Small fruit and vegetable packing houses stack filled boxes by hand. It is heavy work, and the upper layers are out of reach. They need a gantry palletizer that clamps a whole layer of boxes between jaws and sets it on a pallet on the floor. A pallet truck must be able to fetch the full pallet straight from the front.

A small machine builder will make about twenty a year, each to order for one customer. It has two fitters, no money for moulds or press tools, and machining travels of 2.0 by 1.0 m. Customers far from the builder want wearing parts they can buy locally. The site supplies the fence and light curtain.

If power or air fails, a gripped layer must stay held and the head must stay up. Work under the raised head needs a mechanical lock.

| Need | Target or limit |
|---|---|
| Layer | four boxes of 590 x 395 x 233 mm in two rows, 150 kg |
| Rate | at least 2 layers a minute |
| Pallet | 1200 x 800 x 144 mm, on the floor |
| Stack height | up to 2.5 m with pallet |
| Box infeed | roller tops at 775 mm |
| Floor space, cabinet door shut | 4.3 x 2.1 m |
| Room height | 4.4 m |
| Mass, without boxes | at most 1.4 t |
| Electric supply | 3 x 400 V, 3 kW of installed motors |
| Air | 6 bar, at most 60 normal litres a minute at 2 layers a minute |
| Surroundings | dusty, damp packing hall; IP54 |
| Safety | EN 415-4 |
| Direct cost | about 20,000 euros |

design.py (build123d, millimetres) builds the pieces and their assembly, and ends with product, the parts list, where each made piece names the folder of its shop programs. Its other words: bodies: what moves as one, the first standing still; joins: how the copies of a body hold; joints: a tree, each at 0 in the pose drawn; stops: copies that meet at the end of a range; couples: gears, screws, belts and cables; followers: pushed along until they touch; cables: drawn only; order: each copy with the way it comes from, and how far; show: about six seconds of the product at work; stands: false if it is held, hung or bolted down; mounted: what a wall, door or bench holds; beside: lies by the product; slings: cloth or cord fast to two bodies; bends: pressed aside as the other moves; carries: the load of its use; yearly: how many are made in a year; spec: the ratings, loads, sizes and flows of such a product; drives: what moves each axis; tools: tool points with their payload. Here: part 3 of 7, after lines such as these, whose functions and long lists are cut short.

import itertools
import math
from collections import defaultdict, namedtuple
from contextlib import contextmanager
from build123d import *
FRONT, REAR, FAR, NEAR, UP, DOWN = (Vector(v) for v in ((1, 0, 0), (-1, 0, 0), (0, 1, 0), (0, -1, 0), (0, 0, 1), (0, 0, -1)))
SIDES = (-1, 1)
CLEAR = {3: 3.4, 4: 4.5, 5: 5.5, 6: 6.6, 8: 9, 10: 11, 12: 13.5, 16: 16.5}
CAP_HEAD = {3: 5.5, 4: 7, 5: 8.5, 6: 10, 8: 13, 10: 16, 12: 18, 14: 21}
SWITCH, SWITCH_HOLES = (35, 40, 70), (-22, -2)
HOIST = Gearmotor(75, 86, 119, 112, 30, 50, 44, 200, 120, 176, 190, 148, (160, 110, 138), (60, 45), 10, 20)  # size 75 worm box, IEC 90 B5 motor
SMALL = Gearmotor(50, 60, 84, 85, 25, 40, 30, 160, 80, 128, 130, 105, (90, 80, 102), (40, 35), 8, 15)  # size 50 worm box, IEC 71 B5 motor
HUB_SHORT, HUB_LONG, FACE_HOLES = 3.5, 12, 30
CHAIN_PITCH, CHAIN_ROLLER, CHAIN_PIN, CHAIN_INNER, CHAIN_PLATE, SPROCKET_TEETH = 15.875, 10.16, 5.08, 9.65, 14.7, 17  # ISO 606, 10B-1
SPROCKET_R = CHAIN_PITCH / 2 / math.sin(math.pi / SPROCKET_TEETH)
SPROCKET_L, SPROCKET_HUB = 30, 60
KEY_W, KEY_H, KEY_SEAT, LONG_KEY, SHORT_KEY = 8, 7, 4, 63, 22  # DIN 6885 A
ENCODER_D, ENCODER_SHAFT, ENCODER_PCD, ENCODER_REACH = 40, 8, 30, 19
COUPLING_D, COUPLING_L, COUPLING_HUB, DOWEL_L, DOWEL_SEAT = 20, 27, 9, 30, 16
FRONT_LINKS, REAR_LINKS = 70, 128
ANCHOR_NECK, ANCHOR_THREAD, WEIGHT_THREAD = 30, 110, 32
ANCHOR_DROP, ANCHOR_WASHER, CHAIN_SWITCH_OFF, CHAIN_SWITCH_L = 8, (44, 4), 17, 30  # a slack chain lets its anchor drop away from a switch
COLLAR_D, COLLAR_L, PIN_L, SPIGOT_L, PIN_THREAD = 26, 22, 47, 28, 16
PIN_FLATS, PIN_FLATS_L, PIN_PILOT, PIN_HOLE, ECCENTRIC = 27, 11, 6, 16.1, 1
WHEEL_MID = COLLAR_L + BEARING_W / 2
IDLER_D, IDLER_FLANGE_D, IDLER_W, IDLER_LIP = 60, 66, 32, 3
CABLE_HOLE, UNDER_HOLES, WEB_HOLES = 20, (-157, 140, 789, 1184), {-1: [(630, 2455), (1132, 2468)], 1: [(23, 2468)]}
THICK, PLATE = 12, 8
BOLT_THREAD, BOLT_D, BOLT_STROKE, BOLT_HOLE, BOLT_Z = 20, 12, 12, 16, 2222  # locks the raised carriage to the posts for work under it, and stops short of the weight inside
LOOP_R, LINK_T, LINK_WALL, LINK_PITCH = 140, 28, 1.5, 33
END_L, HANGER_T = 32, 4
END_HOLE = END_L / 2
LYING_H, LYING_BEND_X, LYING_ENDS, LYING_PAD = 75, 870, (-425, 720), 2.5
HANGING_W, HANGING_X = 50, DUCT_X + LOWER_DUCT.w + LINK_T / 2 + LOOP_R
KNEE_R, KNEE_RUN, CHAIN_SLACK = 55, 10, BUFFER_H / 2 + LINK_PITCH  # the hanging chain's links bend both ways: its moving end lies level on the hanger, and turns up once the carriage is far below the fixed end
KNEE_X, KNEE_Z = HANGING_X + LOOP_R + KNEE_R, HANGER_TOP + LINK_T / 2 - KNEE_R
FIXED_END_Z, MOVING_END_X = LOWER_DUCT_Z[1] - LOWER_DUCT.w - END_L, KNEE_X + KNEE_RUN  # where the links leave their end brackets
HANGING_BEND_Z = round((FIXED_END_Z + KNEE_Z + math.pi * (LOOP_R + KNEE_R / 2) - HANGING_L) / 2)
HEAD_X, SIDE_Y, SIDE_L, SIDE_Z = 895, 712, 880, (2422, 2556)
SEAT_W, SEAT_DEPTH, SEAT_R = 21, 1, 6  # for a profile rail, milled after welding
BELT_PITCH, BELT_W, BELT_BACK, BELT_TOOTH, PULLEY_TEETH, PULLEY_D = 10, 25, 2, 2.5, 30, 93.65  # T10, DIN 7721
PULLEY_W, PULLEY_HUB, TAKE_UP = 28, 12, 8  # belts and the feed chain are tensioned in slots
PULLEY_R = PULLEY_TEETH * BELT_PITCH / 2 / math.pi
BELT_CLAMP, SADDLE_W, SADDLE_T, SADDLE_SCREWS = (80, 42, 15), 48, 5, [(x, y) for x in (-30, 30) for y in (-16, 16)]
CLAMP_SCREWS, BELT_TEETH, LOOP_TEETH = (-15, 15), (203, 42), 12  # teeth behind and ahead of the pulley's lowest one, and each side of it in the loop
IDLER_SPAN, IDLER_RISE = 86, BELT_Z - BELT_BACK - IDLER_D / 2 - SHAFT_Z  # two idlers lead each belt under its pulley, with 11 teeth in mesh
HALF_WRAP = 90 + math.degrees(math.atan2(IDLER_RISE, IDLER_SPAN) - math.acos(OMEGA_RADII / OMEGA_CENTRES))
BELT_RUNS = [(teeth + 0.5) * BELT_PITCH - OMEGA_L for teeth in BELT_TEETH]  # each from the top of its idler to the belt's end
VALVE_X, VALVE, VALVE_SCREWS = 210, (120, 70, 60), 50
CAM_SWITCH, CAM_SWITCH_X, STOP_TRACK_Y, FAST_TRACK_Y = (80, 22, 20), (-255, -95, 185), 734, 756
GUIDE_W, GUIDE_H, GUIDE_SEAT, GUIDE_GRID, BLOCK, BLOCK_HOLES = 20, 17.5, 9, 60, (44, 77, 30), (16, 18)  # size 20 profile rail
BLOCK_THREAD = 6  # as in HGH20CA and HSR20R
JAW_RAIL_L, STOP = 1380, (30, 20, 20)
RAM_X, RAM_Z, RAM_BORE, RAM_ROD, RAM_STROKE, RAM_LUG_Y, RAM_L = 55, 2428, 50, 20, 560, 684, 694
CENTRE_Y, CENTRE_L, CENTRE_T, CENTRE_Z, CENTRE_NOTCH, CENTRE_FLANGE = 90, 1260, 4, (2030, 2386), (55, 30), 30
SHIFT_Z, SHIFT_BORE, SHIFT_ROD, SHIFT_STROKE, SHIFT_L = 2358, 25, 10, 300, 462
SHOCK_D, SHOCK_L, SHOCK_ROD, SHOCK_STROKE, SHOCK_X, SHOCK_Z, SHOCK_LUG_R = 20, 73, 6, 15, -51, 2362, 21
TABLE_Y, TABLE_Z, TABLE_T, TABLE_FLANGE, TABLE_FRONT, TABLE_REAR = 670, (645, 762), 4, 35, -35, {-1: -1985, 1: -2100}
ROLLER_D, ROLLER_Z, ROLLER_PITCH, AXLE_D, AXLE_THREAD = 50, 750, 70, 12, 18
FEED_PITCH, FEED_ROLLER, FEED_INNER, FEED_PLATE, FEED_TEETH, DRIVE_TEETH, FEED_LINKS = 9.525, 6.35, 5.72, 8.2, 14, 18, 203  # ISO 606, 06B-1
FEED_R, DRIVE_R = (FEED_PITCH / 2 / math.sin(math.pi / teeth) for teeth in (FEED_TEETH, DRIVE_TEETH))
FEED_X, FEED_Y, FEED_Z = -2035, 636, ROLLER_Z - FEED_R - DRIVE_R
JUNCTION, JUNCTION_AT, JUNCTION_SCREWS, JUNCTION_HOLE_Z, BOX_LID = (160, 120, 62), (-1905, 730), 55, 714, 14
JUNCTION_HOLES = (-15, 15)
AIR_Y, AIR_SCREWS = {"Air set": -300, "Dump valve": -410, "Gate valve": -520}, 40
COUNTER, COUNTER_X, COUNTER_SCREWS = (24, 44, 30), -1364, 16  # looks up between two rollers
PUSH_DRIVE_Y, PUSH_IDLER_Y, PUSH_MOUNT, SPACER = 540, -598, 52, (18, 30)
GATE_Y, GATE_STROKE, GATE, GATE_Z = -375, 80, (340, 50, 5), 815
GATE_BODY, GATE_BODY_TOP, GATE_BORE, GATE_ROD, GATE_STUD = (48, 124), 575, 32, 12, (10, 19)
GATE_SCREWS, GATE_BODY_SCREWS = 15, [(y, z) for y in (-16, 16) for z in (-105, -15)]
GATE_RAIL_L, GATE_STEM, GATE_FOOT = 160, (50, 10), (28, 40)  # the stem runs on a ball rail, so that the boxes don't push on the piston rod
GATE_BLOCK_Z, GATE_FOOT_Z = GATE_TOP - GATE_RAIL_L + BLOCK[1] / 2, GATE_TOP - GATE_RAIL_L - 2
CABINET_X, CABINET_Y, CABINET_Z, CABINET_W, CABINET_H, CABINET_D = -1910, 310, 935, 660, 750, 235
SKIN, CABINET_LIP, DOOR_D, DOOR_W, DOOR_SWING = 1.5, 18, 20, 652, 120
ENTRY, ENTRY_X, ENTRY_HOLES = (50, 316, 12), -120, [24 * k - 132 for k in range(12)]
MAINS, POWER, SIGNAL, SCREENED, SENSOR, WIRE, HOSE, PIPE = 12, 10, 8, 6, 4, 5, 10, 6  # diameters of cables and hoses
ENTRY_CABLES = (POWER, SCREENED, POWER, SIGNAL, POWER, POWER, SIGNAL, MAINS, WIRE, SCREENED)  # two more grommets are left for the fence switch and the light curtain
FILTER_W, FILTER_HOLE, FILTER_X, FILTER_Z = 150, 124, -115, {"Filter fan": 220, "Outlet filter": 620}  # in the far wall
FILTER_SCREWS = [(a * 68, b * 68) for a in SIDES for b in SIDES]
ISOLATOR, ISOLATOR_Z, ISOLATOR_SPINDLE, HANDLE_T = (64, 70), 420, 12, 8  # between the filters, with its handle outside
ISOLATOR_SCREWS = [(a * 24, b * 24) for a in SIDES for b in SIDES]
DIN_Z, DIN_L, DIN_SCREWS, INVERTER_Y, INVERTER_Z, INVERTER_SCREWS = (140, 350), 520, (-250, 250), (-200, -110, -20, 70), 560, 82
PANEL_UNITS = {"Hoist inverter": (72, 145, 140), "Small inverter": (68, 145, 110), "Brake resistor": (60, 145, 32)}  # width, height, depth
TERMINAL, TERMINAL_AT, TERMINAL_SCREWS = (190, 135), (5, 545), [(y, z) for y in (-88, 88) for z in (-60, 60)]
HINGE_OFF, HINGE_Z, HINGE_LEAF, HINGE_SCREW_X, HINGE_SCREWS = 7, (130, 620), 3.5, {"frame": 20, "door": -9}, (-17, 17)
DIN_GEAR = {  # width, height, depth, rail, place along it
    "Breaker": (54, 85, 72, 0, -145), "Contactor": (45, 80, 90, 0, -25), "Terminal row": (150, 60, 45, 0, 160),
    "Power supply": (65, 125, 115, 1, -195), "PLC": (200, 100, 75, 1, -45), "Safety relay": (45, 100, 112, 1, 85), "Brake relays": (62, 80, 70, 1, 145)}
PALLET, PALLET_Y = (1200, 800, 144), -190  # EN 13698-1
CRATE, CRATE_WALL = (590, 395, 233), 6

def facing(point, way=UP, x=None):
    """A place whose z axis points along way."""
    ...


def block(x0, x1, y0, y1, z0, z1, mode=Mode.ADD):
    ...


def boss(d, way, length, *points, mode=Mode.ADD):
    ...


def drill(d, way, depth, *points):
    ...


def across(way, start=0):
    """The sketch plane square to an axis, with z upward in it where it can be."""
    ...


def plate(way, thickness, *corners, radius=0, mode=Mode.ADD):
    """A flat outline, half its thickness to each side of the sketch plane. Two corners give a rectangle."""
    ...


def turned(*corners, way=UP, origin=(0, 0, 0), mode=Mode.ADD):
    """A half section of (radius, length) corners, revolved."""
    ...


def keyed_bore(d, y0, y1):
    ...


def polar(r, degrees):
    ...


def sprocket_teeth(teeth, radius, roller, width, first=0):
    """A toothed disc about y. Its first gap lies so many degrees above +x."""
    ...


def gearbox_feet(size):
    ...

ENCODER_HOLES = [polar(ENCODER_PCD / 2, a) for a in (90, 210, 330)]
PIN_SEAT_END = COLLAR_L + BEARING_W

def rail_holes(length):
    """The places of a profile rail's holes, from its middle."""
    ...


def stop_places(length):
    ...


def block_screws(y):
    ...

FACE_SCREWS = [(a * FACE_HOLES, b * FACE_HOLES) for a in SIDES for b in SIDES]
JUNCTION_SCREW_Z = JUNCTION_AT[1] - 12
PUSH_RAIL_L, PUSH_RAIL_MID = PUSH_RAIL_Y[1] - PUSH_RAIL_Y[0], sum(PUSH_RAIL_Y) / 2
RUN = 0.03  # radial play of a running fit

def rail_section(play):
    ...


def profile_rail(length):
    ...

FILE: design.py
def make_pusher_rail():
    return profile_rail(PUSH_RAIL_L)


def make_gate_rail():
    return profile_rail(GATE_RAIL_L)


def make_rail_block():
    wide, length, high = BLOCK
    with BuildPart() as part:
        block(-wide / 2, wide / 2, -25, 25, 4.6, high)
        block(1 - wide / 2, wide / 2 - 1, -length / 2, length / 2, 4.6, high - 1)  # end caps with wipers
        plate(FAR, length, *rail_section(RUN), mode=Mode.SUBTRACT)
        drill(5, DOWN, BLOCK_THREAD, *[(x, y, high) for x, y in block_screws(0)])
    return part.part


BOLT_NOSE, BOLT_BODY, BOLT_COLLAR = THICK, 18, (16, 4)


def make_bolt_housing():
    """The origin is on the shoulder, and the thread points along z."""
    r, (collar, t), back = BOLT_D / 2 + RUN, BOLT_COLLAR, 4 - BOLT_BODY
    with BuildPart() as part:
        with BuildSketch():
            RegularPolygon(12, 6, major_radius=False)
        extrude(amount=-BOLT_BODY)
        boss(BOLT_THREAD, UP, BOLT_NOSE, (0, 0, 0))
        drill(2 * r, UP, BOLT_BODY + BOLT_NOSE, (0, 0, -BOLT_BODY))
        drill(collar + 2 * RUN, UP, t + BOLT_STROKE, (0, 0, back))
    return part.part


def make_index_bolt():
    """Drawn back, where its rest holds it."""
    r, (collar, t), back, knob = BOLT_D / 2, BOLT_COLLAR, 4 - BOLT_BODY, -BOLT_BODY - BOLT_STROKE
    with BuildPart() as part:
        turned((0, knob - 18), (14, knob - 18), (16, knob - 12), (10, knob - 7), (10, knob), (r, knob), (r, BOLT_NOSE - 1), (r - 1, BOLT_NOSE), (0, BOLT_NOSE))
        boss(collar, UP, t, (0, 0, back))
    return part.part


SHOCK_NOSE, SHOCK_PISTON = 6, (12, 5)

def make_shock_body():
    """The origin is on the face that ends the travel, and the rod points along z."""
    bore, t = SHOCK_PISTON
    with BuildPart() as part:
        boss(SHOCK_D, DOWN, SHOCK_L, (0, 0, 0))
        for s in SIDES:
            block(-SHOCK_D / 2, SHOCK_D / 2, s * (SHOCK_D / 2 - 1), s * SHOCK_D / 2, -SHOCK_L, 6 - SHOCK_L, Mode.SUBTRACT)  # spanner flats
        drill(SHOCK_ROD + 2 * RUN, DOWN, SHOCK_NOSE, (0, 0, 0))
        drill(bore, DOWN, t + SHOCK_STROKE + 1, (0, 0, -SHOCK_NOSE))
    return part.part


def make_shock_rod():
    bore, t = SHOCK_PISTON
    with BuildPart() as part:
        boss(SHOCK_ROD, UP, SHOCK_NOSE + SHOCK_STROKE, (0, 0, -SHOCK_NOSE))
        boss(bore - 2 * RUN, DOWN, t, (0, 0, -SHOCK_NOSE))
    return part.part


# ---------------------------------------------------------------- bought: worm gearmotors, output along y, motor toward -x

SPINDLE_D, SHIELD, SEAL_CAP_T, COVER_T = 20, 10, 4, 3


def motor_stations(size):
    """Where the flange, the finned body and the cowl end."""
    flange = -size.neck - SHIELD
    return flange, flange - size.body, flange - size.body - size.cowl


def make_gear_case(size):
    w, worm_z, wheel_r = size.width / 2, size.centres, size.centres - size.worm / 2
    with BuildPart() as part:
        block(-size.half, size.half, -w, w, -size.half, size.top)
        fillet(part.edges().filter_by(Axis.Y), 5)
        for s in SIDES:
            block(9 - size.half, size.half - 9, s * w, s * (w - 5), 18 - size.half, size.top - 9, Mode.SUBTRACT)
            with BuildSketch(across(FAR, s * w)):
                Circle(0.66 * size.half + 10 * (size is SMALL))
                with PolarLocations(0.85 * size.half, 4, 45):
                    Rectangle(0.8 * size.half, 7)
                with Locations((0, worm_z)):
                    Rectangle(2 * size.half - 10, 0.55 * size.worm)
            extrude(amount=5, dir=FAR * -s)
        block(size.half - 5, size.half, 14 - w, w - 14, 14 - size.half, worm_z - size.worm, Mode.SUBTRACT)
        drill(size.worm + 12, REAR, SEAL_CAP_T, (size.half, 0, worm_z))
        boss(0.25 * size.half, FRONT, 4, (size.half - 5, 0, 0))  # oil plug
        drill(size.screw, REAR, 10, *[(size.half, s * (w - 9), z) for s in SIDES for z in (-0.6 * size.half, size.top - 20)])
        boss(size.worm + 36, REAR, size.neck - size.half, (-size.half, 0, worm_z))
        boss(size.flange, FRONT, SHIELD, (-size.neck, 0, worm_z))
        with BuildSketch(Plane.YZ.offset(SHIELD - size.neck)):
            with Locations((0, worm_z)), PolarLocations(0.41 * size.flange, 4, 45):
                RegularPolygon(0.8 * size.screw, 6, major_radius=False)  # the heads of the motor's bolts
        extrude(amount=0.65 * size.screw)
        if size is HOIST:
            cover = [(x, -w, z) for x, z in (polar(0.72 * size.half, 30 + 60 * k) for k in range(6))]
            boss(1.45 * size.half, NEAR, COVER_T + 5, (0, 5 - w, 0))  # bearing cover
            boss(22, NEAR, COVER_T + 5, *[Vector(p) + FAR * 5 for p in cover])
            boss(CAP_HEAD[8], NEAR, COVER_T + 6, *cover)
            drill(6, FAR, 4, *[Vector(p) + NEAR * (COVER_T + 6) for p in cover])
        drill(2 * wheel_r + 4, FAR, 0.3 * size.width + 0.2, (0, -0.15 * size.width - 0.1, 0))
        drill(size.hub + 2 * RUN, FAR, size.width + COVER_T, (0, -w - COVER_T, 0))
        drill(size.worm + 4, FRONT, size.half + 4, (-size.half / 2 - 2, 0, worm_z))
        drill(SPINDLE_D + 2 * RUN, FRONT, size.neck + size.half - 6, (-size.neck, 0, worm_z))
        drill(size.screw, UP, 16, *[(x, y, -size.half) for x, y in gearbox_feet(size)])
        if size is SMALL:
            for s in SIDES:
                drill(8, FAR * -s, 15, *[(x, s * w, z) for x, z in FACE_SCREWS])
        else:
            for s in SIDES:
                drill(8, FAR * -s, 14, *[(x, s * (w + COVER_T), z) for x, z in (polar(0.5 * size.half, 22.5 + 45 * k) for k in range(8))])
    return part.part


def make_seal_cap():
    with BuildPart() as part:
        boss(HOIST.worm + 12, DOWN, SEAL_CAP_T, (0, 0, 0))
    return part.part


def make_worm_wheel(size):
    w = size.width / 2
    with BuildPart() as part:
        boss(size.hub, FAR, size.width + HUB_SHORT + HUB_LONG, (0, -w - HUB_SHORT, 0))
        boss(2 * size.centres - size.worm - 1, FAR, 0.3 * size.width, (0, -0.15 * size.width, 0))
        keyed_bore(size.bore, -w - HUB_SHORT, w + HUB_LONG)
        drill(6, FRONT, size.hub, (0, w + HUB_LONG / 2, 0))
    return part.part


def make_motor_frame(size):
    flange, body, tail = motor_stations(size)
    r, z, (lid_l, lid_w, lid_top) = size.frame / 2, size.centres, size.lid
    with BuildPart() as part:
        with BuildSketch(Plane.YZ.offset(body)):
            with Locations((0, z)):
                Circle(r - 10)
                with PolarLocations(r - 7, 32):
                    Rectangle(12, 3)
        extrude(amount=size.body)
        boss(size.frame, REAR, 14, (flange, 0, z))
        boss(size.flange, FRONT, SHIELD, (flange, 0, z))
        turned((0, 0), (r, 0), (r, size.cowl - 14), (r - 4, size.cowl - 4), (r - 14, size.cowl), (0, size.cowl), way=REAR, origin=(body, 0, z))
        block(flange - 25 - 0.5 * lid_l, flange - 25, -lid_w / 2 + 8, lid_w / 2 - 8, z, z + r + 6)
        with BuildSketch(Plane.XY.offset(z + r + 3)):
            with Locations((flange - 15 - lid_l / 2, 0)):
                RectangleRounded(lid_l, lid_w, 10)
        extrude(amount=lid_top - r - 3)
        with BuildSketch(Plane.XY.offset(z + lid_top - 12)):
            with Locations((flange - 15 - lid_l / 2, 0)):
                RectangleRounded(lid_l, lid_w, 10)
                RectangleRounded(lid_l - 2, lid_w - 2, 9, mode=Mode.SUBTRACT)
        extrude(amount=1, mode=Mode.SUBTRACT)  # the lid's seam
        with Locations(facing((flange - 11, 0, z), FRONT, FAR)), PolarLocations(r - 4, 4, 45):
            Box(16, 18, 22)  # lugs of the end shield
        for s in SIDES:
            pads = [Vector(flange - k * size.body, s * 0.73 * r, z + e * 0.68 * r) for k in (0.3, 0.7) for e in SIDES]  # for feet
            boss(0.23 * r, FAR * -s, 0.3 * r, *pads)
            drill(size.screw - 2, FAR * -s, 0.1 * r, *pads)
        drill(size.frame - 30, REAR, size.body - SHIELD, (flange, 0, z))
        drill(size.frame - 4, REAR, size.cowl - 14, (body, 0, z))
        drill(SPINDLE_D + 2 * RUN, REAR, size.body + SHIELD, (-size.neck, 0, z))
        with Locations(facing((tail, 0, z), FRONT)), PolarLocations(0.45 * r, 12):
            Box(0.55 * r, 5, 14, align=(Align.CENTER, Align.CENTER, Align.MIN), mode=Mode.SUBTRACT)  # air inlet
    return part.part


def make_motor_stator(size):
    flange = motor_stations(size)[0]
    r, bore, stack = size.frame / 2 - 15, size.frame / 4 + 0.4, size.body - 40
    with BuildPart() as part:
        turned((bore + 4, 5), (r - 8, 5), (r - 8, 25), (r, 25), (r, stack), (r - 8, stack), (r - 8, stack + 20), (bore + 4, stack + 20), (bore + 4, stack), (bore, stack), (bore, 25), (bore + 4, 25),
               way=REAR, origin=(flange, 0, size.centres))
    return part.part


def make_motor_brake(size):
    body = motor_stations(size)[1]
    r = 0.36 * size.frame
    with BuildPart() as part:
        turned((r - 8, 0), (r, 0), (r, 45), (SPINDLE_D / 2 + 3, 45), (SPINDLE_D / 2 + 3, 10.3), (r - 8, 10.3), way=REAR, origin=(body, 0, size.centres))
    return part.part


def make_motor_rotor(size):
    """Worm, squirrel cage, brake disc and fan on one spindle."""
    flange, body, tail = motor_stations(size)
    z = size.centres
    with BuildPart() as part:
        boss(SPINDLE_D, REAR, size.half - 7 - tail - 24, (size.half - 7, 0, z))
        boss(size.worm, FRONT, size.half, (-size.half / 2, 0, z))
        boss(size.frame / 2, REAR, size.body - 65, (flange - 25, 0, z))
        boss(30, FRONT, 8, (body + SHIELD + 0.1, 0, z))
        boss(0.72 * size.frame - 20, REAR, 9.9, (body - 0.1, 0, z))
        with Locations(facing((tail + 24, 0, z), FRONT)), PolarLocations(0.22 * size.frame, 6):
            Box(0.44 * size.frame - 8, 2, 22, align=(Align.CENTER, Align.CENTER, Align.MIN))
    return part.part


# ---------------------------------------------------------------- bought: chains, belts and their wheels

def make_lift_sprocket():
    face = CHAIN_INNER / 2
    with BuildPart() as part:
        sprocket_teeth(SPROCKET_TEETH, SPROCKET_R, CHAIN_ROLLER, 9.1, 90)
        boss(SPROCKET_HUB, NEAR, SPROCKET_L - CHAIN_INNER / 2, (0, 0, 0))
        keyed_bore(HOIST.bore, face - SPROCKET_L, face)
        drill(6, FRONT, 30, (0, face - SPROCKET_L + 8, 0))
    return part.part


def make_lift_chain():
    """The run from the carriage up to the sprocket's rim. The rest of the chain, over the sprocket to the weight, is a line among the cables"""
    pins = [(0, k * CHAIN_PITCH) for k in range(FRONT_LINKS - 1)]
    waist, t = 11.2, 1.6
    with BuildPart() as part:
        with BuildSketch(Plane.XZ.offset(CHAIN_INNER / 2)):
            Rectangle(waist, pins[-1][1], align=(Align.CENTER, Align.MIN))
            with Locations(*pins):
                Circle(CHAIN_PLATE / 2)
        extrude(amount=t)
        with BuildSketch(Plane.XZ.offset(CHAIN_INNER / 2 + t)):
            with Locations(*[(0, z + CHAIN_PITCH / 2) for _, z in pins[:-1:2]]):
                SlotCenterToCenter(CHAIN_PITCH, waist + 1, rotation=90)
        extrude(amount=t)
        mirror(about=Plane.XZ)
        boss(CHAIN_ROLLER, FAR, CHAIN_INNER, *[(x, -CHAIN_INNER / 2, z) for x, z in pins[1:]])
        boss(CHAIN_PIN, FAR, CHAIN_INNER, (0, -CHAIN_INNER / 2, 0))
    return part.part


def anchor(thread):
    with BuildPart() as part:
        plate(FAR, 9.4, (-7.5, -22), (7.5, 7.5), radius=5)
        boss(20, UP, ANCHOR_NECK - 14, (0, 0, -ANCHOR_NECK))
        boss(12, DOWN, thread, (0, 0, -ANCHOR_NECK))
        drill(CHAIN_PIN + 2 * RUN, FAR, 10, (0, -5, 0))
    return part.part


def make_chain_anchor():
    return anchor(ANCHOR_THREAD)


def make_weight_anchor():
    return anchor(WEIGHT_THREAD)


def make_belt_pulley():
    r = PULLEY_D / 2
    with BuildPart() as part:
        with BuildSketch(across(FAR, -PULLEY_W / 2)):
            Circle(r)
            with PolarLocations(r, PULLEY_TEETH, 90):
                Polygon((-2.9, -1.8), (0.5, -3.3), (0.5, 3.3), (-2.9, 1.8), align=None, mode=Mode.SUBTRACT)
        extrude(amount=PULLEY_W, dir=FAR)
        boss(50, NEAR, PULLEY_HUB, (0, -PULLEY_W / 2, 0))
        keyed_bore(SMALL.bore, -PULLEY_W / 2 - PULLEY_HUB, PULLEY_W / 2)
        drill(6, FRONT, 30, (0, -(PULLEY_W + PULLEY_HUB) / 2, 0))
    return part.part


BELT_CORD, BELT_CORD_D = PULLEY_R - PULLEY_D / 2, 0.6
TOOTH = ((-2.65, -BELT_CORD), (2.65, -BELT_CORD), (2.65, 0), (1.75, BELT_TOOTH), (-1.75, BELT_TOOTH), (-2.65, 0))


def omega(depth):
    """From under the pulley to the top of the front idler, so far behind the roots of the belt's teeth."""
    r = IDLER_D / 2 + BELT_BACK - depth
    with BuildLine(mode=Mode.PRIVATE) as run:
        under = CenterArc((0, 0), PULLEY_D / 2 + depth, -90, HALF_WRAP)
        over = CenterArc((IDLER_SPAN, IDLER_RISE), r, 90 + HALF_WRAP, -HALF_WRAP)
        Line(under @ 1, over @ 0)
    return run.wire()


# Each traverse belt is one length. It is drawn as its two runs, which lie still in the beam, and the loop between them, which travels with the trolley

def make_belt_loop():
    """Over both idlers and under the pulley, teeth up. The origin is on the pulley's axis."""
    roots, back, cords = (omega(depth) for depth in (0, BELT_BACK, BELT_CORD))
    stations = [k * BELT_PITCH / cords.length for k in range(LOOP_TEETH + 1)]
    with BuildPart() as part:
        with BuildSketch(across(FAR, -BELT_W / 2)) as half:
            with BuildLine():
                add([roots, back])
                for u in (0, 1):
                    Line(roots @ u, back @ u)
            make_face()
            with Locations(*[Plane(origin=cords @ u, x_dir=cords % u, z_dir=UP).location * Pos(0, BELT_CORD) for u in stations]):
                Polygon(*TOOTH, align=None)
        extrude(half.sketch, BELT_W, dir=FAR)
        mirror(about=Plane.YZ)
    return part.part


def belt_run(length, teeth):
    """From an idler to a clamp. The origin is level with the roots of the teeth."""
    with BuildPart() as part:
        with BuildSketch(across(FAR, -BELT_W / 2)) as side:
            Rectangle(length, BELT_BACK, align=(Align.MIN, Align.MAX))
            with Locations((length - teeth * BELT_PITCH / 2, 0)), GridLocations(BELT_PITCH, 0, teeth, 1):
                Polygon(*TOOTH, align=None)
        extrude(side.sketch, BELT_W, dir=FAR)
    return part.part


def make_traverse_belt():
    return belt_run(BELT_RUNS[0], BELT_TEETH[0] - LOOP_TEETH)


def make_belt_end():
    return belt_run(BELT_RUNS[1], BELT_TEETH[1] - LOOP_TEETH)


def make_belt_clamp():
    """The origin is on the face that bears between the belt's teeth."""
    length, wide, t = BELT_CLAMP
    with BuildPart() as part:
        block(-length / 2, length / 2, -wide / 2, wide / 2, 0, t)
        with BuildSketch(across(FAR, -wide / 2)) as grooves:
            with GridLocations(BELT_PITCH, 0, length // BELT_PITCH, 1):
                Polygon((-2.75, 0), (2.75, 0), (1.8, BELT_TOOTH + 0.1), (-1.8, BELT_TOOTH + 0.1), align=None)
        extrude(grooves.sketch, wide, dir=FAR, mode=Mode.SUBTRACT)
        drill(5, UP, t, *[(x, y, 0) for x, y in SADDLE_SCREWS])
        drill(6, UP, t, *[(x, 0, 0) for x in CLAMP_SCREWS])
    return part.part


def belt_outline(grow, mode):
    """Round both wheels, with the top run level; the slack run hangs a little clear of the pulley."""
    big, small, span = PULLEY_D / 2 + 0.6, IDLER_D / 2, PUSH_DRIVE_Y - PUSH_IDLER_Y
    tilt = 2 * math.degrees(math.atan((big - small) / span))
    a, b = Vector(span, -big), Vector(0, -small)
    with BuildSketch(across(FRONT, -BELT_W / 2)) as outline:
        with BuildLine():
            drive = CenterArc(a, big + grow, 90, -180 - tilt)
            idler = CenterArc(b, small + grow, 90, 180 - tilt)
            Line(drive @ 0, idler @ 0)
            Line(drive @ 1, idler @ 1)
        make_face()
    extrude(outline.sketch, BELT_W, dir=FRONT, mode=mode)


def make_pusher_belt():  # drawn without its teeth, which lie in the grooves of pulley and clamp
    with BuildPart() as part:
        belt_outline(BELT_BACK, Mode.ADD)
        belt_outline(0, Mode.SUBTRACT)
    return part.part


ROLLER_ENDS, FEED_TOOTH_W, FEED_HUB, FEED_HUB_L = (-655, 622, 650), 5.3, 43, 26


def make_roller():
    near, far, head = ROLLER_ENDS
    with BuildPart() as part:
        sprocket_teeth(FEED_TEETH, FEED_R, FEED_ROLLER, FEED_TOOTH_W)
        boss(30, FAR, head - far, (0, far - FEED_Y, 0))
        boss(ROLLER_D, FAR, far - near, (0, near - FEED_Y, 0))
        drill(ROLLER_D - 3, FAR, far - near - 30, (0, near + 15 - FEED_Y, 0))
        drill(AXLE_D + 2 * RUN, FAR, head - near, (0, near - FEED_Y, 0))
    return part.part


def make_roller_axle():
    near, _, head = ROLLER_ENDS
    web = TABLE_Y - TABLE_T
    with BuildPart() as part:
        boss(AXLE_D, FAR, 2 * web, (0, -web, 0))
        boss(18, FAR, web + near - 0.1, (0, -web, 0))
        boss(18, NEAR, web - head - 0.1, (0, web, 0))
        for s in SIDES:
            drill(6, NEAR * s, AXLE_THREAD, (0, s * web, 0))
    return part.part


def make_feed_sprocket():
    face = FEED_TOOTH_W / 2
    with BuildPart() as part:
        sprocket_teeth(DRIVE_TEETH, DRIVE_R, FEED_ROLLER, FEED_TOOTH_W)
        boss(FEED_HUB, NEAR, FEED_HUB_L, (0, face, 0))
        keyed_bore(SMALL.bore, face - FEED_HUB_L, face)
        drill(6, FRONT, FEED_HUB, (0, face - FEED_HUB_L + 7, 0))
    return part.part


def make_idler_sprocket():
    with BuildPart() as part:
        sprocket_teeth(DRIVE_TEETH, DRIVE_R, FEED_ROLLER, FEED_TOOTH_W)
        boss(30, FAR, 12, (0, -6, 0))
        drill(16 + 2 * RUN, FAR, 12, (0, -6, 0))
    return part.part


def make_idler_stud():
    web = TABLE_Y - TABLE_T - FEED_Y
    with BuildPart() as part:
        turned((0, -9), (11, -9), (11, -6.1), (8, -6.1), (8, 6.1), (11, 6.1), (11, web), (0, web), way=FAR)
        drill(8, NEAR, 18, (0, web, 0))
    return part.part


def make_feed_chain():
    """Runs under the rollers' sprockets; each side's link plates are drawn as one strip"""
    span, half = FEED_LINKS * FEED_PITCH, DRIVE_TEETH // 2
    bend = [polar(DRIVE_R, 360 * k / DRIVE_TEETH - 90) for k in range(1, half)]
    pins = [(k * FEED_PITCH, s * DRIVE_R) for k in range(FEED_LINKS + 1) for s in SIDES] + [(span + x, z) for x, z in bend] + [(-x, z) for x, z in bend]
    with BuildPart() as part:
        with BuildSketch(Plane.XZ.offset(FEED_INNER / 2)):
            with Locations((span / 2, 0)):
                SlotCenterToCenter(span, 2 * DRIVE_R + FEED_PLATE)
                SlotCenterToCenter(span, 2 * DRIVE_R - FEED_PLATE, mode=Mode.SUBTRACT)
        extrude(amount=2.3)
        mirror(about=Plane.XZ)
        boss(FEED_ROLLER, FAR, FEED_INNER, *[(x, -FEED_INNER / 2, z) for x, z in pins])
    return part.part


# The hinged links of each energy chain are drawn as one flexible piece

def links(width, path):
    """Along a line in the xy plane."""
    with BuildSketch(Plane(origin=path @ 0, x_dir=UP, z_dir=path % 0)) as section:
        RectangleRounded(width, LINK_T, 4)
        RectangleRounded(width - 2 * LINK_WALL, LINK_T - 2 * LINK_WALL, 4 - LINK_WALL, mode=Mode.SUBTRACT)
    sweep(section.sketch, path)


def open_links(width, count, end, inward, seat):
    """The first links from one end have no crossbar over their screws, which lie toward seat."""
    end = Vector(end)
    for k in range(count):
        with Locations(facing(end + inward * (END_HOLE + k * LINK_PITCH), -seat, inward)):
            Box(20, width - 8, LINK_T, align=(Align.CENTER, Align.CENTER, Align.MIN), mode=Mode.SUBTRACT)
    drill(CLEAR[4], seat, LINK_T, *[end + inward * END_HOLE + UP * s * END_HOLE for s in SIDES])


def make_hanging_chain():
    """The origin is in the middle of its loop, with y upward."""
    knee = Vector(KNEE_X - HANGING_X, KNEE_Z - HANGING_BEND_Z)
    fixed, moving = (-LOOP_R, FIXED_END_Z + END_L - HANGING_BEND_Z), knee + (KNEE_RUN + END_L, KNEE_R)
    with BuildLine() as path:
        Line(fixed, (-LOOP_R, 0))
        CenterArc((0, 0), LOOP_R, 180, 180)
        Line((LOOP_R, 0), (LOOP_R, knee.Y))
        Line(CenterArc(knee, KNEE_R, 180, -90) @ 1, moving)
    with BuildPart() as part:
        links(HANGING_W, path.wire())
        open_links(HANGING_W, 4, fixed, NEAR, REAR)
        open_links(HANGING_W, 1, moving, REAR, NEAR)
    return part.part


def make_lying_chain():
    """The origin is in the middle of its loop."""
    ends = [Vector(x - LYING_BEND_X, s * LOOP_R) for s, x in zip(SIDES, LYING_ENDS)]
    with BuildLine() as path:
        Line(ends[0], (0, -LOOP_R))
        CenterArc((0, 0), LOOP_R, -90, 180)
        Line((0, LOOP_R), ends[1])
    with BuildPart() as part:
        links(LYING_H, path.wire())
        block(ends[0].X, ends[0].X + END_L, ends[0].Y - LINK_T / 2 - LYING_PAD, ends[0].Y - LINK_T / 2, -END_HOLE - 7, END_HOLE + 7)
        for s, end in zip(SIDES, ends):
            open_links(LYING_H, 4, end, FRONT, FAR * s)
    return part.part


# ---------------------------------------------------------------- bought: air

PISTON, RAM_NOSE, RAM_STUD = 30, 40, 24


def barrel(bore, rod, length, stroke):
    """A round cylinder along y. The origin is on its rear face, and the piston is drawn right out."""
    r = bore / 2 * 1.1
    turned((0, 0), (r, 0), (r, length - 18), (0.65 * r, length - 18), (0.65 * r, length), (0, length), way=NEAR)
    boss(0.32 * bore, UP, r + 6, (0, -22, 0), (0, 32 - length, 0))  # ports with throttles and check valves
    drill(bore, FAR, stroke + PISTON, (0, RAM_NOSE - length, 0))
    drill(rod + 2 * RUN, FAR, RAM_NOSE, (0, -length, 0))


def piston_rod(bore, rod, reach):
    boss(rod, FAR, reach + RAM_NOSE, (0, 0, 0))
    boss(bore - 2 * RUN, FAR, PISTON, (0, reach + RAM_NOSE, 0))


def make_jaw_barrel():
    with BuildPart() as part:
        barrel(RAM_BORE, RAM_ROD, RAM_L, RAM_STROKE)
        boss(16, FAR, RAM_STUD, (0, 0, 0))
    return part.part


def make_jaw_rod():
    with BuildPart() as part:
        piston_rod(RAM_BORE, RAM_ROD, 2 * RAM_LUG_Y - RAM_L)
        boss(16, NEAR, RAM_STUD, (0, 0, 0))
    return part.part


def make_shift_barrel():
    with BuildPart() as part:
        barrel(SHIFT_BORE, SHIFT_ROD, SHIFT_L, SHIFT_STROKE)
        drill(6, NEAR, 12, (0, 0, 0))
    return part.part


def make_shift_rod():
    with BuildPart() as part:
        piston_rod(SHIFT_BORE, SHIFT_ROD, SIDE_Y + CENTRE_Y - SHIFT_L)
        drill(6, FAR, 16, (0, 0, 0))
    return part.part


GATE_NOSE, GATE_PISTON, GATE_SHOULDER = 20, 12, GATE_FOOT_Z - GATE_STUD[1] - GATE_BODY_TOP


def make_gate_cylinder():
    """The origin is on top, on the rod's axis."""
    half, length = GATE_BODY[0] / 2, GATE_BODY[1]
    with BuildPart() as part:
        block(-half, half, -half, half, -length, 0)
        fillet(part.edges().filter_by(Axis.Z), 4)
        drill(GATE_ROD + 2 * RUN, DOWN, GATE_NOSE, (0, 0, 0))
        drill(GATE_BORE, DOWN, GATE_STROKE + GATE_PISTON, (0, 0, -GATE_NOSE))
        drill(5, REAR, 9, *[(half, y, z) for y, z in GATE_BODY_SCREWS])
    return part.part


def make_gate_rod():
    with BuildPart() as part:
        boss(GATE_STUD[0], UP, GATE_STUD[1], (0, 0, GATE_SHOULDER))
        boss(GATE_ROD, DOWN, GATE_SHOULDER + GATE_NOSE, (0, 0, GATE_SHOULDER))
        boss(GATE_BORE - 2 * RUN, DOWN, GATE_PISTON, (0, 0, -GATE_NOSE))
    return part.part


def make_valve_island():
    length, wide, high = VALVE
    with BuildPart() as part:
        block(-length / 2, length / 2, -wide / 2, wide / 2, 0, 10)
        block(-40, 40, -wide / 2, wide / 2, 10, 28)
        for x in (-28, 0, 28):
            block(x - 11, x + 11, -wide / 2, wide / 2, 28, high)  # two valves and the jaws' regulators
        drill(CLEAR[5], UP, 10, *[(s * VALVE_SCREWS, 0, 0) for s in SIDES])
    return part.part


def air_bracket():
    block(-4, 0, -AIR_SCREWS - 10, AIR_SCREWS + 10, -15, 15)
    drill(CLEAR[4], REAR, 4, *[(0, s * AIR_SCREWS, 0) for s in SIDES])


def make_air_set():
    with BuildPart() as part:
        air_bracket()
        block(-54, -4, -28, 28, -28, 28)
        boss(40, DOWN, 90, (-29, 0, -28))  # filter bowl
        boss(34, UP, 40, (-29, 0, 28))  # regulator knob
        boss(40, REAR, 18, (-54, 0, 0))  # gauge
    return part.part


def make_dump_valve():
    with BuildPart() as part:
        air_bracket()
        block(-54, -4, -28, 28, -28, 28)
        for s in SIDES:
            block(-44, -14, s * 2, s * 24, 28, 80)  # one coil for each channel
        boss(30, DOWN, 70, (-29, 0, -28))  # silencer
    return part.part


def make_gate_valve():
    with BuildPart() as part:
        air_bracket()
        block(-22, -4, -28, 28, -28, 15)
        block(-22, -4, -11, 11, 15, 45)  # coil
    return part.part


# ---------------------------------------------------------------- bought: electrics

def make_proximity_switch():
    deep, wide, high = SWITCH
    with BuildPart() as part:
        block(0, deep, -wide / 2, wide / 2, -high / 2, high / 2)
        chamfer(part.edges().filter_by(Axis.Z), 2)
        boss(14, DOWN, 22, (deep / 2, 0, -high / 2))  # M12 plug
        drill(CLEAR[5], FRONT, deep, *[(0, 0, z) for z in SWITCH_HOLES])
    return part.part


def make_station_switch():
    length, wide, high = CAM_SWITCH
    with BuildPart() as part:
        block(-length / 2, length / 2, -wide / 2, wide / 2, 0, high)
        boss(12, DOWN, 13, (0, 0, 0))
        boss(12, UP, 14, (length / 2 - 8, 0, high))  # M12 plug
        drill(CLEAR[4], UP, high, *[(s * 20, 0, 0) for s in SIDES])
    return part.part


def make_chain_switch():
    with BuildPart() as part:
        boss(8, UP, CHAIN_SWITCH_L, (0, 0, 0))
    return part.part


def make_photocell():
    with BuildPart() as part:
        turned((0, -30), (6, -30), (6, 14), (9, 14), (9, 50), (4, 58), (0, 58))
    return part.part


def make_box_counter():
    length, wide, high = COUNTER
    with BuildPart() as part:
        block(-length / 2, length / 2, -wide / 2, wide / 2, 0, high)
        boss(10, UP, 2, (4, 0, high))  # lens
        drill(CLEAR[4], UP, high, *[(0, s * COUNTER_SCREWS, 0) for s in SIDES])
    return part.part


def make_encoder():
    with BuildPart() as part:
        boss(ENCODER_D, NEAR, 42, (0, 0, 0))
        boss(12, DOWN, ENCODER_D / 2 + 12, (0, -30, 0))  # M12 plug
        drill(ENCODER_SHAFT + 2 * RUN, NEAR, 20, (0, 0, 0))
        drill(30, NEAR, 2.2, (0, -20, 0))
        drill(3, NEAR, 7, *[(x, 0, z) for x, z in ENCODER_HOLES])
    return part.part


def make_encoder_spindle():
    with BuildPart() as part:
        boss(ENCODER_SHAFT, FAR, 20.1 + ENCODER_REACH, (0, -20.1, 0))
        boss(29, NEAR, 2, (0, -20.1, 0))  # code disc
    return part.part


COUPLING_SCREWS = [s * (COUPLING_L - COUPLING_HUB) / 2 for s in SIDES]


def make_coupling():
    """Two hubs on a metal bellows, which is drawn thick"""
    r, hub = COUPLING_D / 2, COUPLING_L / 2 - COUPLING_HUB
    with BuildPart() as part:
        boss(COUPLING_D, FAR, COUPLING_L, (0, -COUPLING_L / 2, 0))
        for y in (-hub, -0.75, hub - 1.5):
            turned((r - 3, y), (r, y), (r, y + 1.5), (r - 3, y + 1.5), way=FAR, mode=Mode.SUBTRACT)
        drill(ENCODER_SHAFT, FAR, COUPLING_L, (0, -COUPLING_L / 2, 0))
        drill(ENCODER_SHAFT + 4, FAR, 2 * hub, (0, -hub, 0))
        drill(4, DOWN, r, *[(0, y, r) for y in COUPLING_SCREWS])
    return part.part


def make_junction_box():
    """The origin is in the middle of its back."""
    length, deep, high = JUNCTION
    with BuildPart() as part:
        with BuildSketch(Plane.XY.offset(-high / 2)):
            with Locations((0, -deep / 2)):
                RectangleRounded(length, deep, 8)
        extrude(amount=high)
        block(6 - length / 2, length / 2 - 6, 4 - deep, -10, 3 - high / 2, high / 2, Mode.SUBTRACT)
        block(-50, 50, -80, -45, 3 - high / 2, 0)  # terminals
        drill(4, NEAR, 10, *[(s * JUNCTION_SCREWS, 0, JUNCTION_SCREW_Z - JUNCTION_AT[1]) for s in SIDES])
        drill(CABLE_HOLE, NEAR, 10, *[(x, 0, JUNCTION_HOLE_Z - JUNCTION_AT[1]) for x in JUNCTION_HOLES])
    return part.part


def make_junction_lid():
    length, deep, _ = JUNCTION
    with BuildPart() as part:
        with BuildSketch():
            with Locations((0, -deep / 2)):
                RectangleRounded(length, deep, 8)
        extrude(amount=BOX_LID)
        fillet(part.edges().group_by(Axis.Z)[-1], 4)
        block(14 - length / 2, length / 2 - 14, 14 - deep, -14, BOX_LID, BOX_LID + 2)
        block(6 - length / 2, length / 2 - 6, 4 - deep, -10, 0, BOX_LID - 3, Mode.SUBTRACT)
    return part.part


DIN_H = 7.5


def make_din_rail():  # IEC 60715, 35 x 7.5
    with BuildPart() as part:
        right = [(0, 13.5), (1 - DIN_H, 13.5), (1 - DIN_H, 17.5), (-DIN_H, 17.5), (-DIN_H, 12.5), (-1, 12.5)]
        plate(FAR, DIN_L, *right, *[(u, -v) for u, v in right[::-1]])
        drill(CLEAR[4], REAR, 1, *[(0, y, 0) for y in DIN_SCREWS])
    return part.part


def make_din_gear(name):
    """A housing that snaps onto the rail. The origin is on the rail's face."""
    wide, high, deep = DIN_GEAR[name][:3]
    with BuildPart() as part:
        block(-0.7 * deep, 0, -wide / 2, wide / 2, -high / 2, high / 2)
        block(-deep, 0, -wide / 2, wide / 2, -22.5, 22.5)
        for s in SIDES:
            block(-16, 0, -wide / 2, wide / 2, s * 16, s * 21, Mode.SUBTRACT)
            plate(FAR, 16, (-16, s * 17.55), (1.05, s * 17.55), (1.05, s * 17), (3, s * 18), (3, s * 19), (-16, s * 19))
    return part.part


def make_isolator():
    """Both parts have their origin on the outside of the cabinet's wall."""
    half, deep = ISOLATOR[0] / 2, ISOLATOR[1]
    with BuildPart() as part:
        block(-half, half, -SKIN - deep, -SKIN, -half, half)
        drill(ISOLATOR_SPINDLE + 0.2, NEAR, 12, (0, -SKIN, 0))
        drill(4, NEAR, 10, *[(x, -SKIN, z) for x, z in ISOLATOR_SCREWS])
    return part.part


def make_isolator_handle():
    half = ISOLATOR[0] / 2
    with BuildPart() as part:
        block(-half, half, 0, HANDLE_T, -half, half)
        fillet(part.edges().filter_by(Axis.Y), 4)
        boss(52, FAR, 10, (0, HANDLE_T, 0))
        block(-7, 7, HANDLE_T, HANDLE_T + 30, -25, 25)
        boss(ISOLATOR_SPINDLE, NEAR, 12, (0, 0, 0))
        drill(8, FRONT, 14, (-7, HANDLE_T + 20, 14))  # for a padlock
        drill(CLEAR[4], FAR, HANDLE_T, *[(x, 0, z) for x, z in ISOLATOR_SCREWS])
    return part.part


def make_panel_unit(name):
    wide, high, deep = PANEL_UNITS[name]
    with BuildPart() as part:
        block(-deep, 0, -wide / 2, wide / 2, -high / 2, high / 2)
        block(-3, 0, -wide / 2, wide / 2, -INVERTER_SCREWS - 8, INVERTER_SCREWS + 8)
        for y in range(-2, 3):
            block(-0.35 * deep, -5, y * wide / 6 - 2, y * wide / 6 + 2, -high / 2, high / 2, Mode.SUBTRACT)  # cooling ribs
        drill(CLEAR[4], REAR, 3, *[(0, 0, s * INVERTER_SCREWS) for s in SIDES])
    return part.part


def make_cable_entry():
    wide, length, t = ENTRY
    with BuildPart() as part:
        block(-wide / 2, wide / 2, -length / 2, length / 2, -t, 0)
        for y, d in zip(ENTRY_HOLES, ENTRY_CABLES):
            drill(d, DOWN, t, (0, y, 0))
        drill(SIGNAL, DOWN, t - 1, *[(0, y, 0) for y in ENTRY_HOLES[len(ENTRY_CABLES):]])
        drill(4, DOWN, t, *[(0, s * (length / 2 - 5), 0) for s in SIDES])
    return part.part


BEZEL, SCREEN = 7, (132, 98)


def make_touch_terminal():
    wide, high = TERMINAL
    with BuildPart() as part:
        block(-BEZEL, 0, -wide / 2, wide / 2, -high / 2, high / 2)
        fillet(part.edges().filter_by(Axis.X), 4)
        block(0, 40, 15 - wide / 2, wide / 2 - 15, 9 - high / 2, high / 2 - 9)
        block(-BEZEL, 2 - BEZEL, -SCREEN[0] / 2, SCREEN[0] / 2, -SCREEN[1] / 2, SCREEN[1] / 2, Mode.SUBTRACT)
        drill(4, REAR, BEZEL - 1, *[(0, y, z) for y, z in TERMINAL_SCREWS])
    return part.part


def make_touch_screen():
    with BuildPart() as part:
        block(0.5 - BEZEL, 2 - BEZEL, -SCREEN[0] / 2, SCREEN[0] / 2, -SCREEN[1] / 2, SCREEN[1] / 2)
    return part.part


def button_body(*head):
    turned((0, -48), (10, -48), (10, -16), (11, -16), (11, 0), (15, 0), (15, 5), *head)


def make_reset_button():
    with BuildPart() as part:
        button_body((12, 5), (12, 11), (0, 11))
    return part.part


def make_stop_button():
    with BuildPart() as part:
        button_body((11, 5), (11, 24), (20, 26), (20, 34), (12, 40), (0, 41))
    return part.part


def make_selector():
    with BuildPart() as part:
        button_body((13, 5), (13, 12), (0, 12))
        block(-16, 16, -4, 4, 12, 28)
    return part.part


def make_button_nut():
    with BuildPart() as part:
        turned((11, 0), (15, 0), (15, 7), (11, 7))
    return part.part


LATCH_L, LATCH_R, LATCH_SQUARE, TONGUE_T, TONGUE_Z = 16, 6, 8, 3, -DOOR_D - SKIN

def make_latch_housing():
    with BuildPart() as part:
        turned((LATCH_R + RUN, -LATCH_L), (11, -LATCH_L), (11, 0), (14, 0), (14, 5), (LATCH_R + RUN, 5))
        block(-1, 7.4, -1, 7.4, -LATCH_L, 3 - LATCH_L, Mode.SUBTRACT)  # lets the spindle turn by a quarter
    return part.part


def make_latch_spindle():
    end, under = TONGUE_Z - TONGUE_T + 0.1, -LATCH_L - 0.05
    with BuildPart() as part:
        turned((0, TONGUE_Z), (8, TONGUE_Z), (8, under), (LATCH_R, under), (LATCH_R, 5.05), (13, 5.05), (9, 10), (0, 10))
        block(-22, 22, -4, 4, 8, 26)
        boss(16, UP, 18, (0, 0, 8))
        block(-4, 4, -1, 1, 14, 26, Mode.SUBTRACT)  # keyhole
        block(0, 7.2, -0.98, 0.98, under, 2.9 - LATCH_L)
        block(-LATCH_SQUARE / 2, LATCH_SQUARE / 2, -LATCH_SQUARE / 2, LATCH_SQUARE / 2, end, TONGUE_Z)
        drill(6, UP, 10, (0, 0, end))
    return part.part


def make_latch_tongue():
    half, hole = 9, LATCH_SQUARE / 2 + RUN
    with BuildPart() as part:
        plate(UP, TONGUE_T, (-half, -27), (half, half), radius=5)
        for s in SIDES:
            with Locations(Pos(s * 3, -19, TONGUE_T / 2) * Rot(0, s * 20, 0)):
                Box(20, 18, 4, align=(Align.CENTER, Align.CENTER, Align.MIN), mode=Mode.SUBTRACT)  # ramps that draw the door in
        block(-hole, hole, -hole, hole, -TONGUE_T, TONGUE_T, Mode.SUBTRACT)
    return part.part


KNUCKLE_R, KNUCKLE_Z, HINGE_PIN, SEAL_SEAT, SEAL_SQUEEZE = 5, (9, 25), 5, 15, 0.7
HINGE_SEAT = {"frame": -HINGE_OFF, "door": -HINGE_OFF - (CABINET_W - DOOR_W) / 2}


def make_frame_leaf():
    """Both leaves have their origin in the middle of the pin."""
    seat, (inner, outer) = HINGE_SEAT["frame"], KNUCKLE_Z
    with BuildPart() as part:
        block(0, 30, seat, seat + HINGE_LEAF, -outer, outer)
        block(0, 13, seat, 0, -inner, inner, Mode.SUBTRACT)
        for s in SIDES:
            boss(2 * KNUCKLE_R, UP * s, outer - inner, (0, 0, s * inner))
            block(0, KNUCKLE_R + 1, seat, 0, s * inner, s * outer)
        boss(HINGE_PIN, UP, 2 * inner, (0, 0, -inner))
        drill(CLEAR[4], FAR, HINGE_LEAF, *[(HINGE_SCREW_X["frame"], seat, z) for z in HINGE_SCREWS])
    return part.part


def make_door_leaf():
    seat, half = HINGE_SEAT["door"], KNUCKLE_Z[0] - RUN
    with BuildPart() as part:
        block(-17, -1, seat, seat + HINGE_LEAF, -KNUCKLE_Z[1], KNUCKLE_Z[1])
        block(-KNUCKLE_R, -1, seat, 0, -half, half)
        boss(2 * KNUCKLE_R, UP, 2 * half, (0, 0, -half))
        with Locations(Rot(0, 0, DOOR_SWING)):
            block(2, 9, HINGE_SEAT["frame"], 0, -half, half)  # meets the cabinet's wall when the door is open
        drill(HINGE_PIN + 2 * RUN, UP, 2 * half, (0, 0, -half))
        drill(CLEAR[4], FAR, HINGE_LEAF, *[(HINGE_SCREW_X["door"], seat, z) for z in HINGE_SCREWS])
    return part.part


def seal_ring(start, end):
    """The origin is in the middle of the door's inner face."""
    wide, high = DOOR_W / 2 - 5, CABINET_H / 2 - 6
    with BuildPart() as part:
        with BuildSketch(Plane.YZ.offset(start)):
            RectangleRounded(2 * wide, 2 * high, 16)
            RectangleRounded(2 * wide - 16, 2 * high - 16, 8, mode=Mode.SUBTRACT)
        extrude(amount=end - start)
    return part.part


def make_seal_carrier():
    return seal_ring(0, SEAL_SEAT)


def make_door_seal():
    return seal_ring(SEAL_SEAT, DOOR_D - SKIN + SEAL_SQUEEZE)


def louvre():
    """A grille with its filter frame. The origin is on the outside of the wall."""
    half, inside = FILTER_W / 2, FILTER_HOLE / 2 - 0.5
    plate(FAR, 24, (-half, -half), (half, half), radius=4)
    block(-half, half, -12, 0, -half, half, Mode.SUBTRACT)
    block(-inside, inside, -18, 0, -inside, inside)
    block(3 - inside, inside - 3, -5, 5, 3 - inside, inside - 3, Mode.SUBTRACT)
    block(6 - inside, inside - 6, -18, -5, 6 - inside, inside - 6, Mode.SUBTRACT)
    with Locations((0, 8, 0)), Locations(*[(0, 0, 12 * k) for k in range(-4, 5)]):
        Box(110, 10, 8, mode=Mode.SUBTRACT)
    drill(4, FAR, 10, *[(x, 0, z) for x, z in FILTER_SCREWS])


def make_filter_mat():
    half = FILTER_HOLE / 2 - 3.5
    with BuildPart() as part:
        block(-half, half, -5, 5, -half, half)
    return part.part


def make_outlet_filter():
    with BuildPart() as part:
        louvre()
    return part.part


def make_filter_fan():
    with BuildPart() as part:
        louvre()
        block(-60, 60, -43, -18, -60, 60)
        drill(114, NEAR, 25, (0, -18, 0))
        boss(46, NEAR, 23, (0, -20, 0))
        with Locations(facing((0, -41, 0), FAR)), PolarLocations(0, 2, angular_range=180):
            Box(116, 5, 4)
        with Locations(facing((0, -29, 0), FAR)), PolarLocations(37, 7), Locations(Rot(35, 0, 0)):
            Box(34, 20, 1.5)
    return part.part


def make_cable_bush():
    with BuildPart() as part:
        turned((8.5, -5), (CABLE_HOLE / 2 - 0.5, -5), (CABLE_HOLE / 2 + 0.2, -4), (CABLE_HOLE / 2 + 0.2, 0), (12.5, 0), (12.5, 2), (8.5, 2))
    return part.part


# ---------------------------------------------------------------- what it works on

def make_pallet():
    length, wide, high = PALLET
    board = 22
    with BuildPart() as part:
        for y, w in ((-350, 100), (0, 145), (350, 100)):
            block(-length / 2, length / 2, y - w / 2, y + w / 2, 0, board)
            for x in (72.5 - length / 2, 0, length / 2 - 72.5):
                block(x - 72.5, x + 72.5, y - w / 2, y + w / 2, board, high - 2 * board)
        for x in (72.5 - length / 2, 0, length / 2 - 72.5):
            block(x - 72.5, x + 72.5, -wide / 2, wide / 2, high - 2 * board, high - board)
        for y, w in ((-327.5, 145), (-164, 100), (0, 145), (164, 100), (327.5, 145)):
            block(-length / 2, length / 2, y - w / 2, y + w / 2, high - board, high)
    return part.part


def make_fruit_box():
    (length, wide, high), t = CRATE, CRATE_WALL
    with BuildPart() as part:
        block(-length / 2, length / 2, -wide / 2, wide / 2, 0, high)
        block(t - length / 2, length / 2 - t, t - wide / 2, wide / 2 - t, t, high - t, Mode.SUBTRACT)
        block(62 - length / 2, length / 2 - 62, t - wide / 2, wide / 2 - t, t, high, Mode.SUBTRACT)
        plate(FAR, wide, (-130, high), (-116, high - 44), (116, high - 44), (130, high), mode=Mode.SUBTRACT)
        for s in SIDES:
            block(s * (length / 2 - 26), s * length / 2, -24, 24, 0, 26, Mode.SUBTRACT)
            block(s * (length / 2 - 22), s * (length / 2 - 14), -18, 18, high, high + 18)  # stacking tabs
    return part.part


def make_oranges():
    (length, wide, _), t = CRATE, CRATE_WALL
    with BuildPart() as part:
        block(65 - length / 2, length / 2 - 65, t + 1 - wide / 2, wide / 2 - t - 1, 0, 160)
        with Locations((0, 0, 178)), GridLocations(76, 76, 6, 5):
            Sphere(36.5)
    return part.part


# ---------------------------------------------------------------- how it goes together
# Screws are class 10.9. Those on the carriage, the head, the pusher and the drives, all set screws and the wheels' nuts go in with medium thread lock.

PLACES, BODIES, JOINS, JOINTS, COUPLES, FOLLOWERS, BENDS, STEPS = defaultdict(list), {"frame": []}, [], [], [], [], [], [[]]


def copies(piece, places, on):
    names = []
    for place in places:
        PLACES[piece].append(place if isinstance(place, Location) else Location(place))
        names.append(f"{piece}-{len(PLACES[piece])}")
    BODIES.setdefault(on, []).extend(names)
    return names


def step(names, way=UP, travel=60):
    """way is where the copies come from, a list of moves from their place outward, or how they are laid in place."""
    if isinstance(way, str):
        STEPS[-1].append({"put": names, "in_place": way})
    elif isinstance(way, list):
        STEPS[-1].append({"put": names, "path": [list(move) for move in way]})
    else:
        STEPS[-1].append({"put": names, "from": list(way), "travel": travel})


def put(piece, *places, on="frame", way=UP, travel=60):
    names = copies(piece, places, on)
    step(names, way, travel)
    return names


def unit(way, travel, *parts):
    """The parts of one bought unit, each (piece, place, body), go in together."""
    names = [copies(piece, [place], on)[0] for piece, place, on in parts]
    step(names, way, travel)
    return names


@contextmanager
def group(name, way=UP, travel=60):
    STEPS.append([])
    yield
    steps = STEPS.pop()
    STEPS[-1].append({"group": name, "steps": steps})
    step([f"@{name}"], way, travel)


def join(how, these, those):
    JOINS.extend([a, b, how] for a in these for b in those)


def weld(piece, place, *onto, on="frame", way=UP, travel=60):  # MAG fillet welds
    names = put(piece, place, on=on, way=way, travel=travel)
    join("weld", names, sum(onto, []))
    return names


def screws(kind, d, length, way, *points, on="frame", then=None):
    return put(f"{kind} screw M{d}x{length}", *[facing(p, way) for p in points], on=on, way=[way * (length + 20), then] if then else way, travel=length + 10)


def point(place, *local):
    return (place * Pos(*local)).position


def heading(place, local):
    return point(place, *local) - place.position


def set_screw(place, y, bore, on):
    screws("Set", 6, 10, heading(place, FRONT), point(place, bore / 2 + 10, y, 0), on=on)


def key(length, place, y, bore, on):
    put(f"Key 8x7x{length}", place * Pos(0, y, bore / 2 - KEY_SEAT), on=on, way=heading(place, UP), travel=20)


def hinge(name, on, at, axis, **more):
    JOINTS.append({"name": name, "type": "hinge", "on": on, "moves": name, "at": list(at), "axis": list(axis), **more})


def slide(name, on, moves, at, axis, travel, **more):
    JOINTS.append({"name": name, "type": "slide", "on": on, "moves": moves, "at": list(at), "axis": list(axis), "range": list(travel), **more})


HALF_TURN = Rot(0, 0, 180)


def outward(side, *position):
    """A piece drawn for the far side, turned about z for the near side."""
    return Pos(*position) * (HALF_TURN if side < 0 else Rot())


def gearmotor(kind, size, case, on, shaft, way, travel, output=None):
    """Places a worm gearmotor, whose rotor follows the shaft that it drives. Gives the two copies that make the drive."""
    output, rotor = output or case, f"{shaft} motor"
    names = unit(way, travel, *[(f"{kind} {part}", case, on) for part in ("gear case", "motor frame", "stator", "brake")], (f"{kind} rotor", case, rotor), (f"{kind} worm wheel", output, shaft))
    hinge(shaft, on, case.position, heading(case, FAR))
    hinge(rotor, on, point(case, motor_stations(size)[0], 0, size.centres), heading(case, FRONT))
    COUPLES.append({"follows": rotor, "drive": shaft, "ratio": size.ratio, "between": names[4:], "unit": True})
    return [names[1], names[4]]


WIDE_WHEEL, NARROW_WHEEL, BELT_IDLER = ("Wheel hub", "Wheel tread"), ("Narrow hub", "Narrow tread"), ("Belt idler",)


def wheel(name, on, hole, axis, along, through, rim=None, way=None):
    """A wheel, idler or bare bearing on its pin, with the nut behind the plate. The eccentric stands in mid range, pointing along. Gives the copy that rolls."""
    pin = facing(Vector(hole) - along * ECCENTRIC, axis, along)
    mid, ring, clip = pin * Pos(0, 0, WHEEL_MID), pin * Pos(0, 0, COLLAR_L), pin * Pos(0, 0, PIN_SEAT_END)
    with group(name, way or axis, 40):
        body = unit(axis, 60, *[(piece, mid, name) for piece in rim]) if rim else []
        outer, inner = unit(axis, 40, ("Bearing outer ring", ring, name), ("Bearing inner ring", ring, on))
        if rim:
            join("press", [outer], body[:1])
            put("Hub circlip", clip, on=name, way=axis, travel=20)
        put("Wheel pin", pin, on=on, way=-axis, travel=60)
        put("Pin circlip", clip, on=on, way=axis, travel=20)
    put("Nut M16", facing(Vector(hole) - axis * through, -axis), on=on, way=-axis, travel=SPIGOT_L + 2 - through)
    hinge(name, on, mid.position, axis)
    return body[-1] if rim else outer


def rolls_on(name, joint, rolling, track):
    COUPLES.append({"follows": name, "drive": joint, "between": [rolling, track], "friction": True})


def rail_with_screws(piece, length, place, on):
    way = heading(place, UP)
    put(piece, place, on=on, way=way, travel=30)
    screws("Cap", 5, 16, way, *[point(place, 0, y, GUIDE_SEAT) for y in rail_holes(length)], on=on)


def rail_stops(length, place, on, pieces=("Rail stop", "Rail stop")):
    way = heading(place, UP)
    for piece, y in zip(pieces, stop_places(length)):
        put(piece, place * Pos(0, y, SEAT_DEPTH), on=on, way=way, travel=30)
    screws("Cap", 5, 25, way, *[point(place, 0, y, SEAT_DEPTH + STOP[2]) for y in stop_places(length)], on=on)


def bushes(wall, way, *points, on="frame"):
    join("press", put("Cable bush", *[facing(p, way) for p in points], on=on, way=way, travel=20), wall)


def rivet_nuts(d, wall, way, *points, on="frame"):
    join("crimp", put(f"Rivet nut M{d}", *[facing(p, way) for p in points], on=on, way=way, travel=30), wall)


def studs(sheet, t, way, *points, on="frame"):
    """Pressed in from the sheet's far face. The nut clamps a cable's eye, which is left out"""
    join("press", put("Clinch stud", *[facing(p, way) for p in points], on=on, way=-way, travel=30), sheet)
    put("Nut M5", *[facing(p + way * t, way) for p in points], on=on, way=way, travel=30)


def levelling_foot(x, y, under):
    with group(f"foot at {x}, {y}", DOWN, 80):
        put("Levelling foot", (x, y, 0))
        put("Nut M16", facing((x, y, under), DOWN), travel=80)


def switch(place):
    way = heading(place, FRONT)
    put("Proximity switch", place, way=way)
    screws("Cap", 5, 40, way, *[point(place, SWITCH[0], 0, z) for z in SWITCH_HOLES])
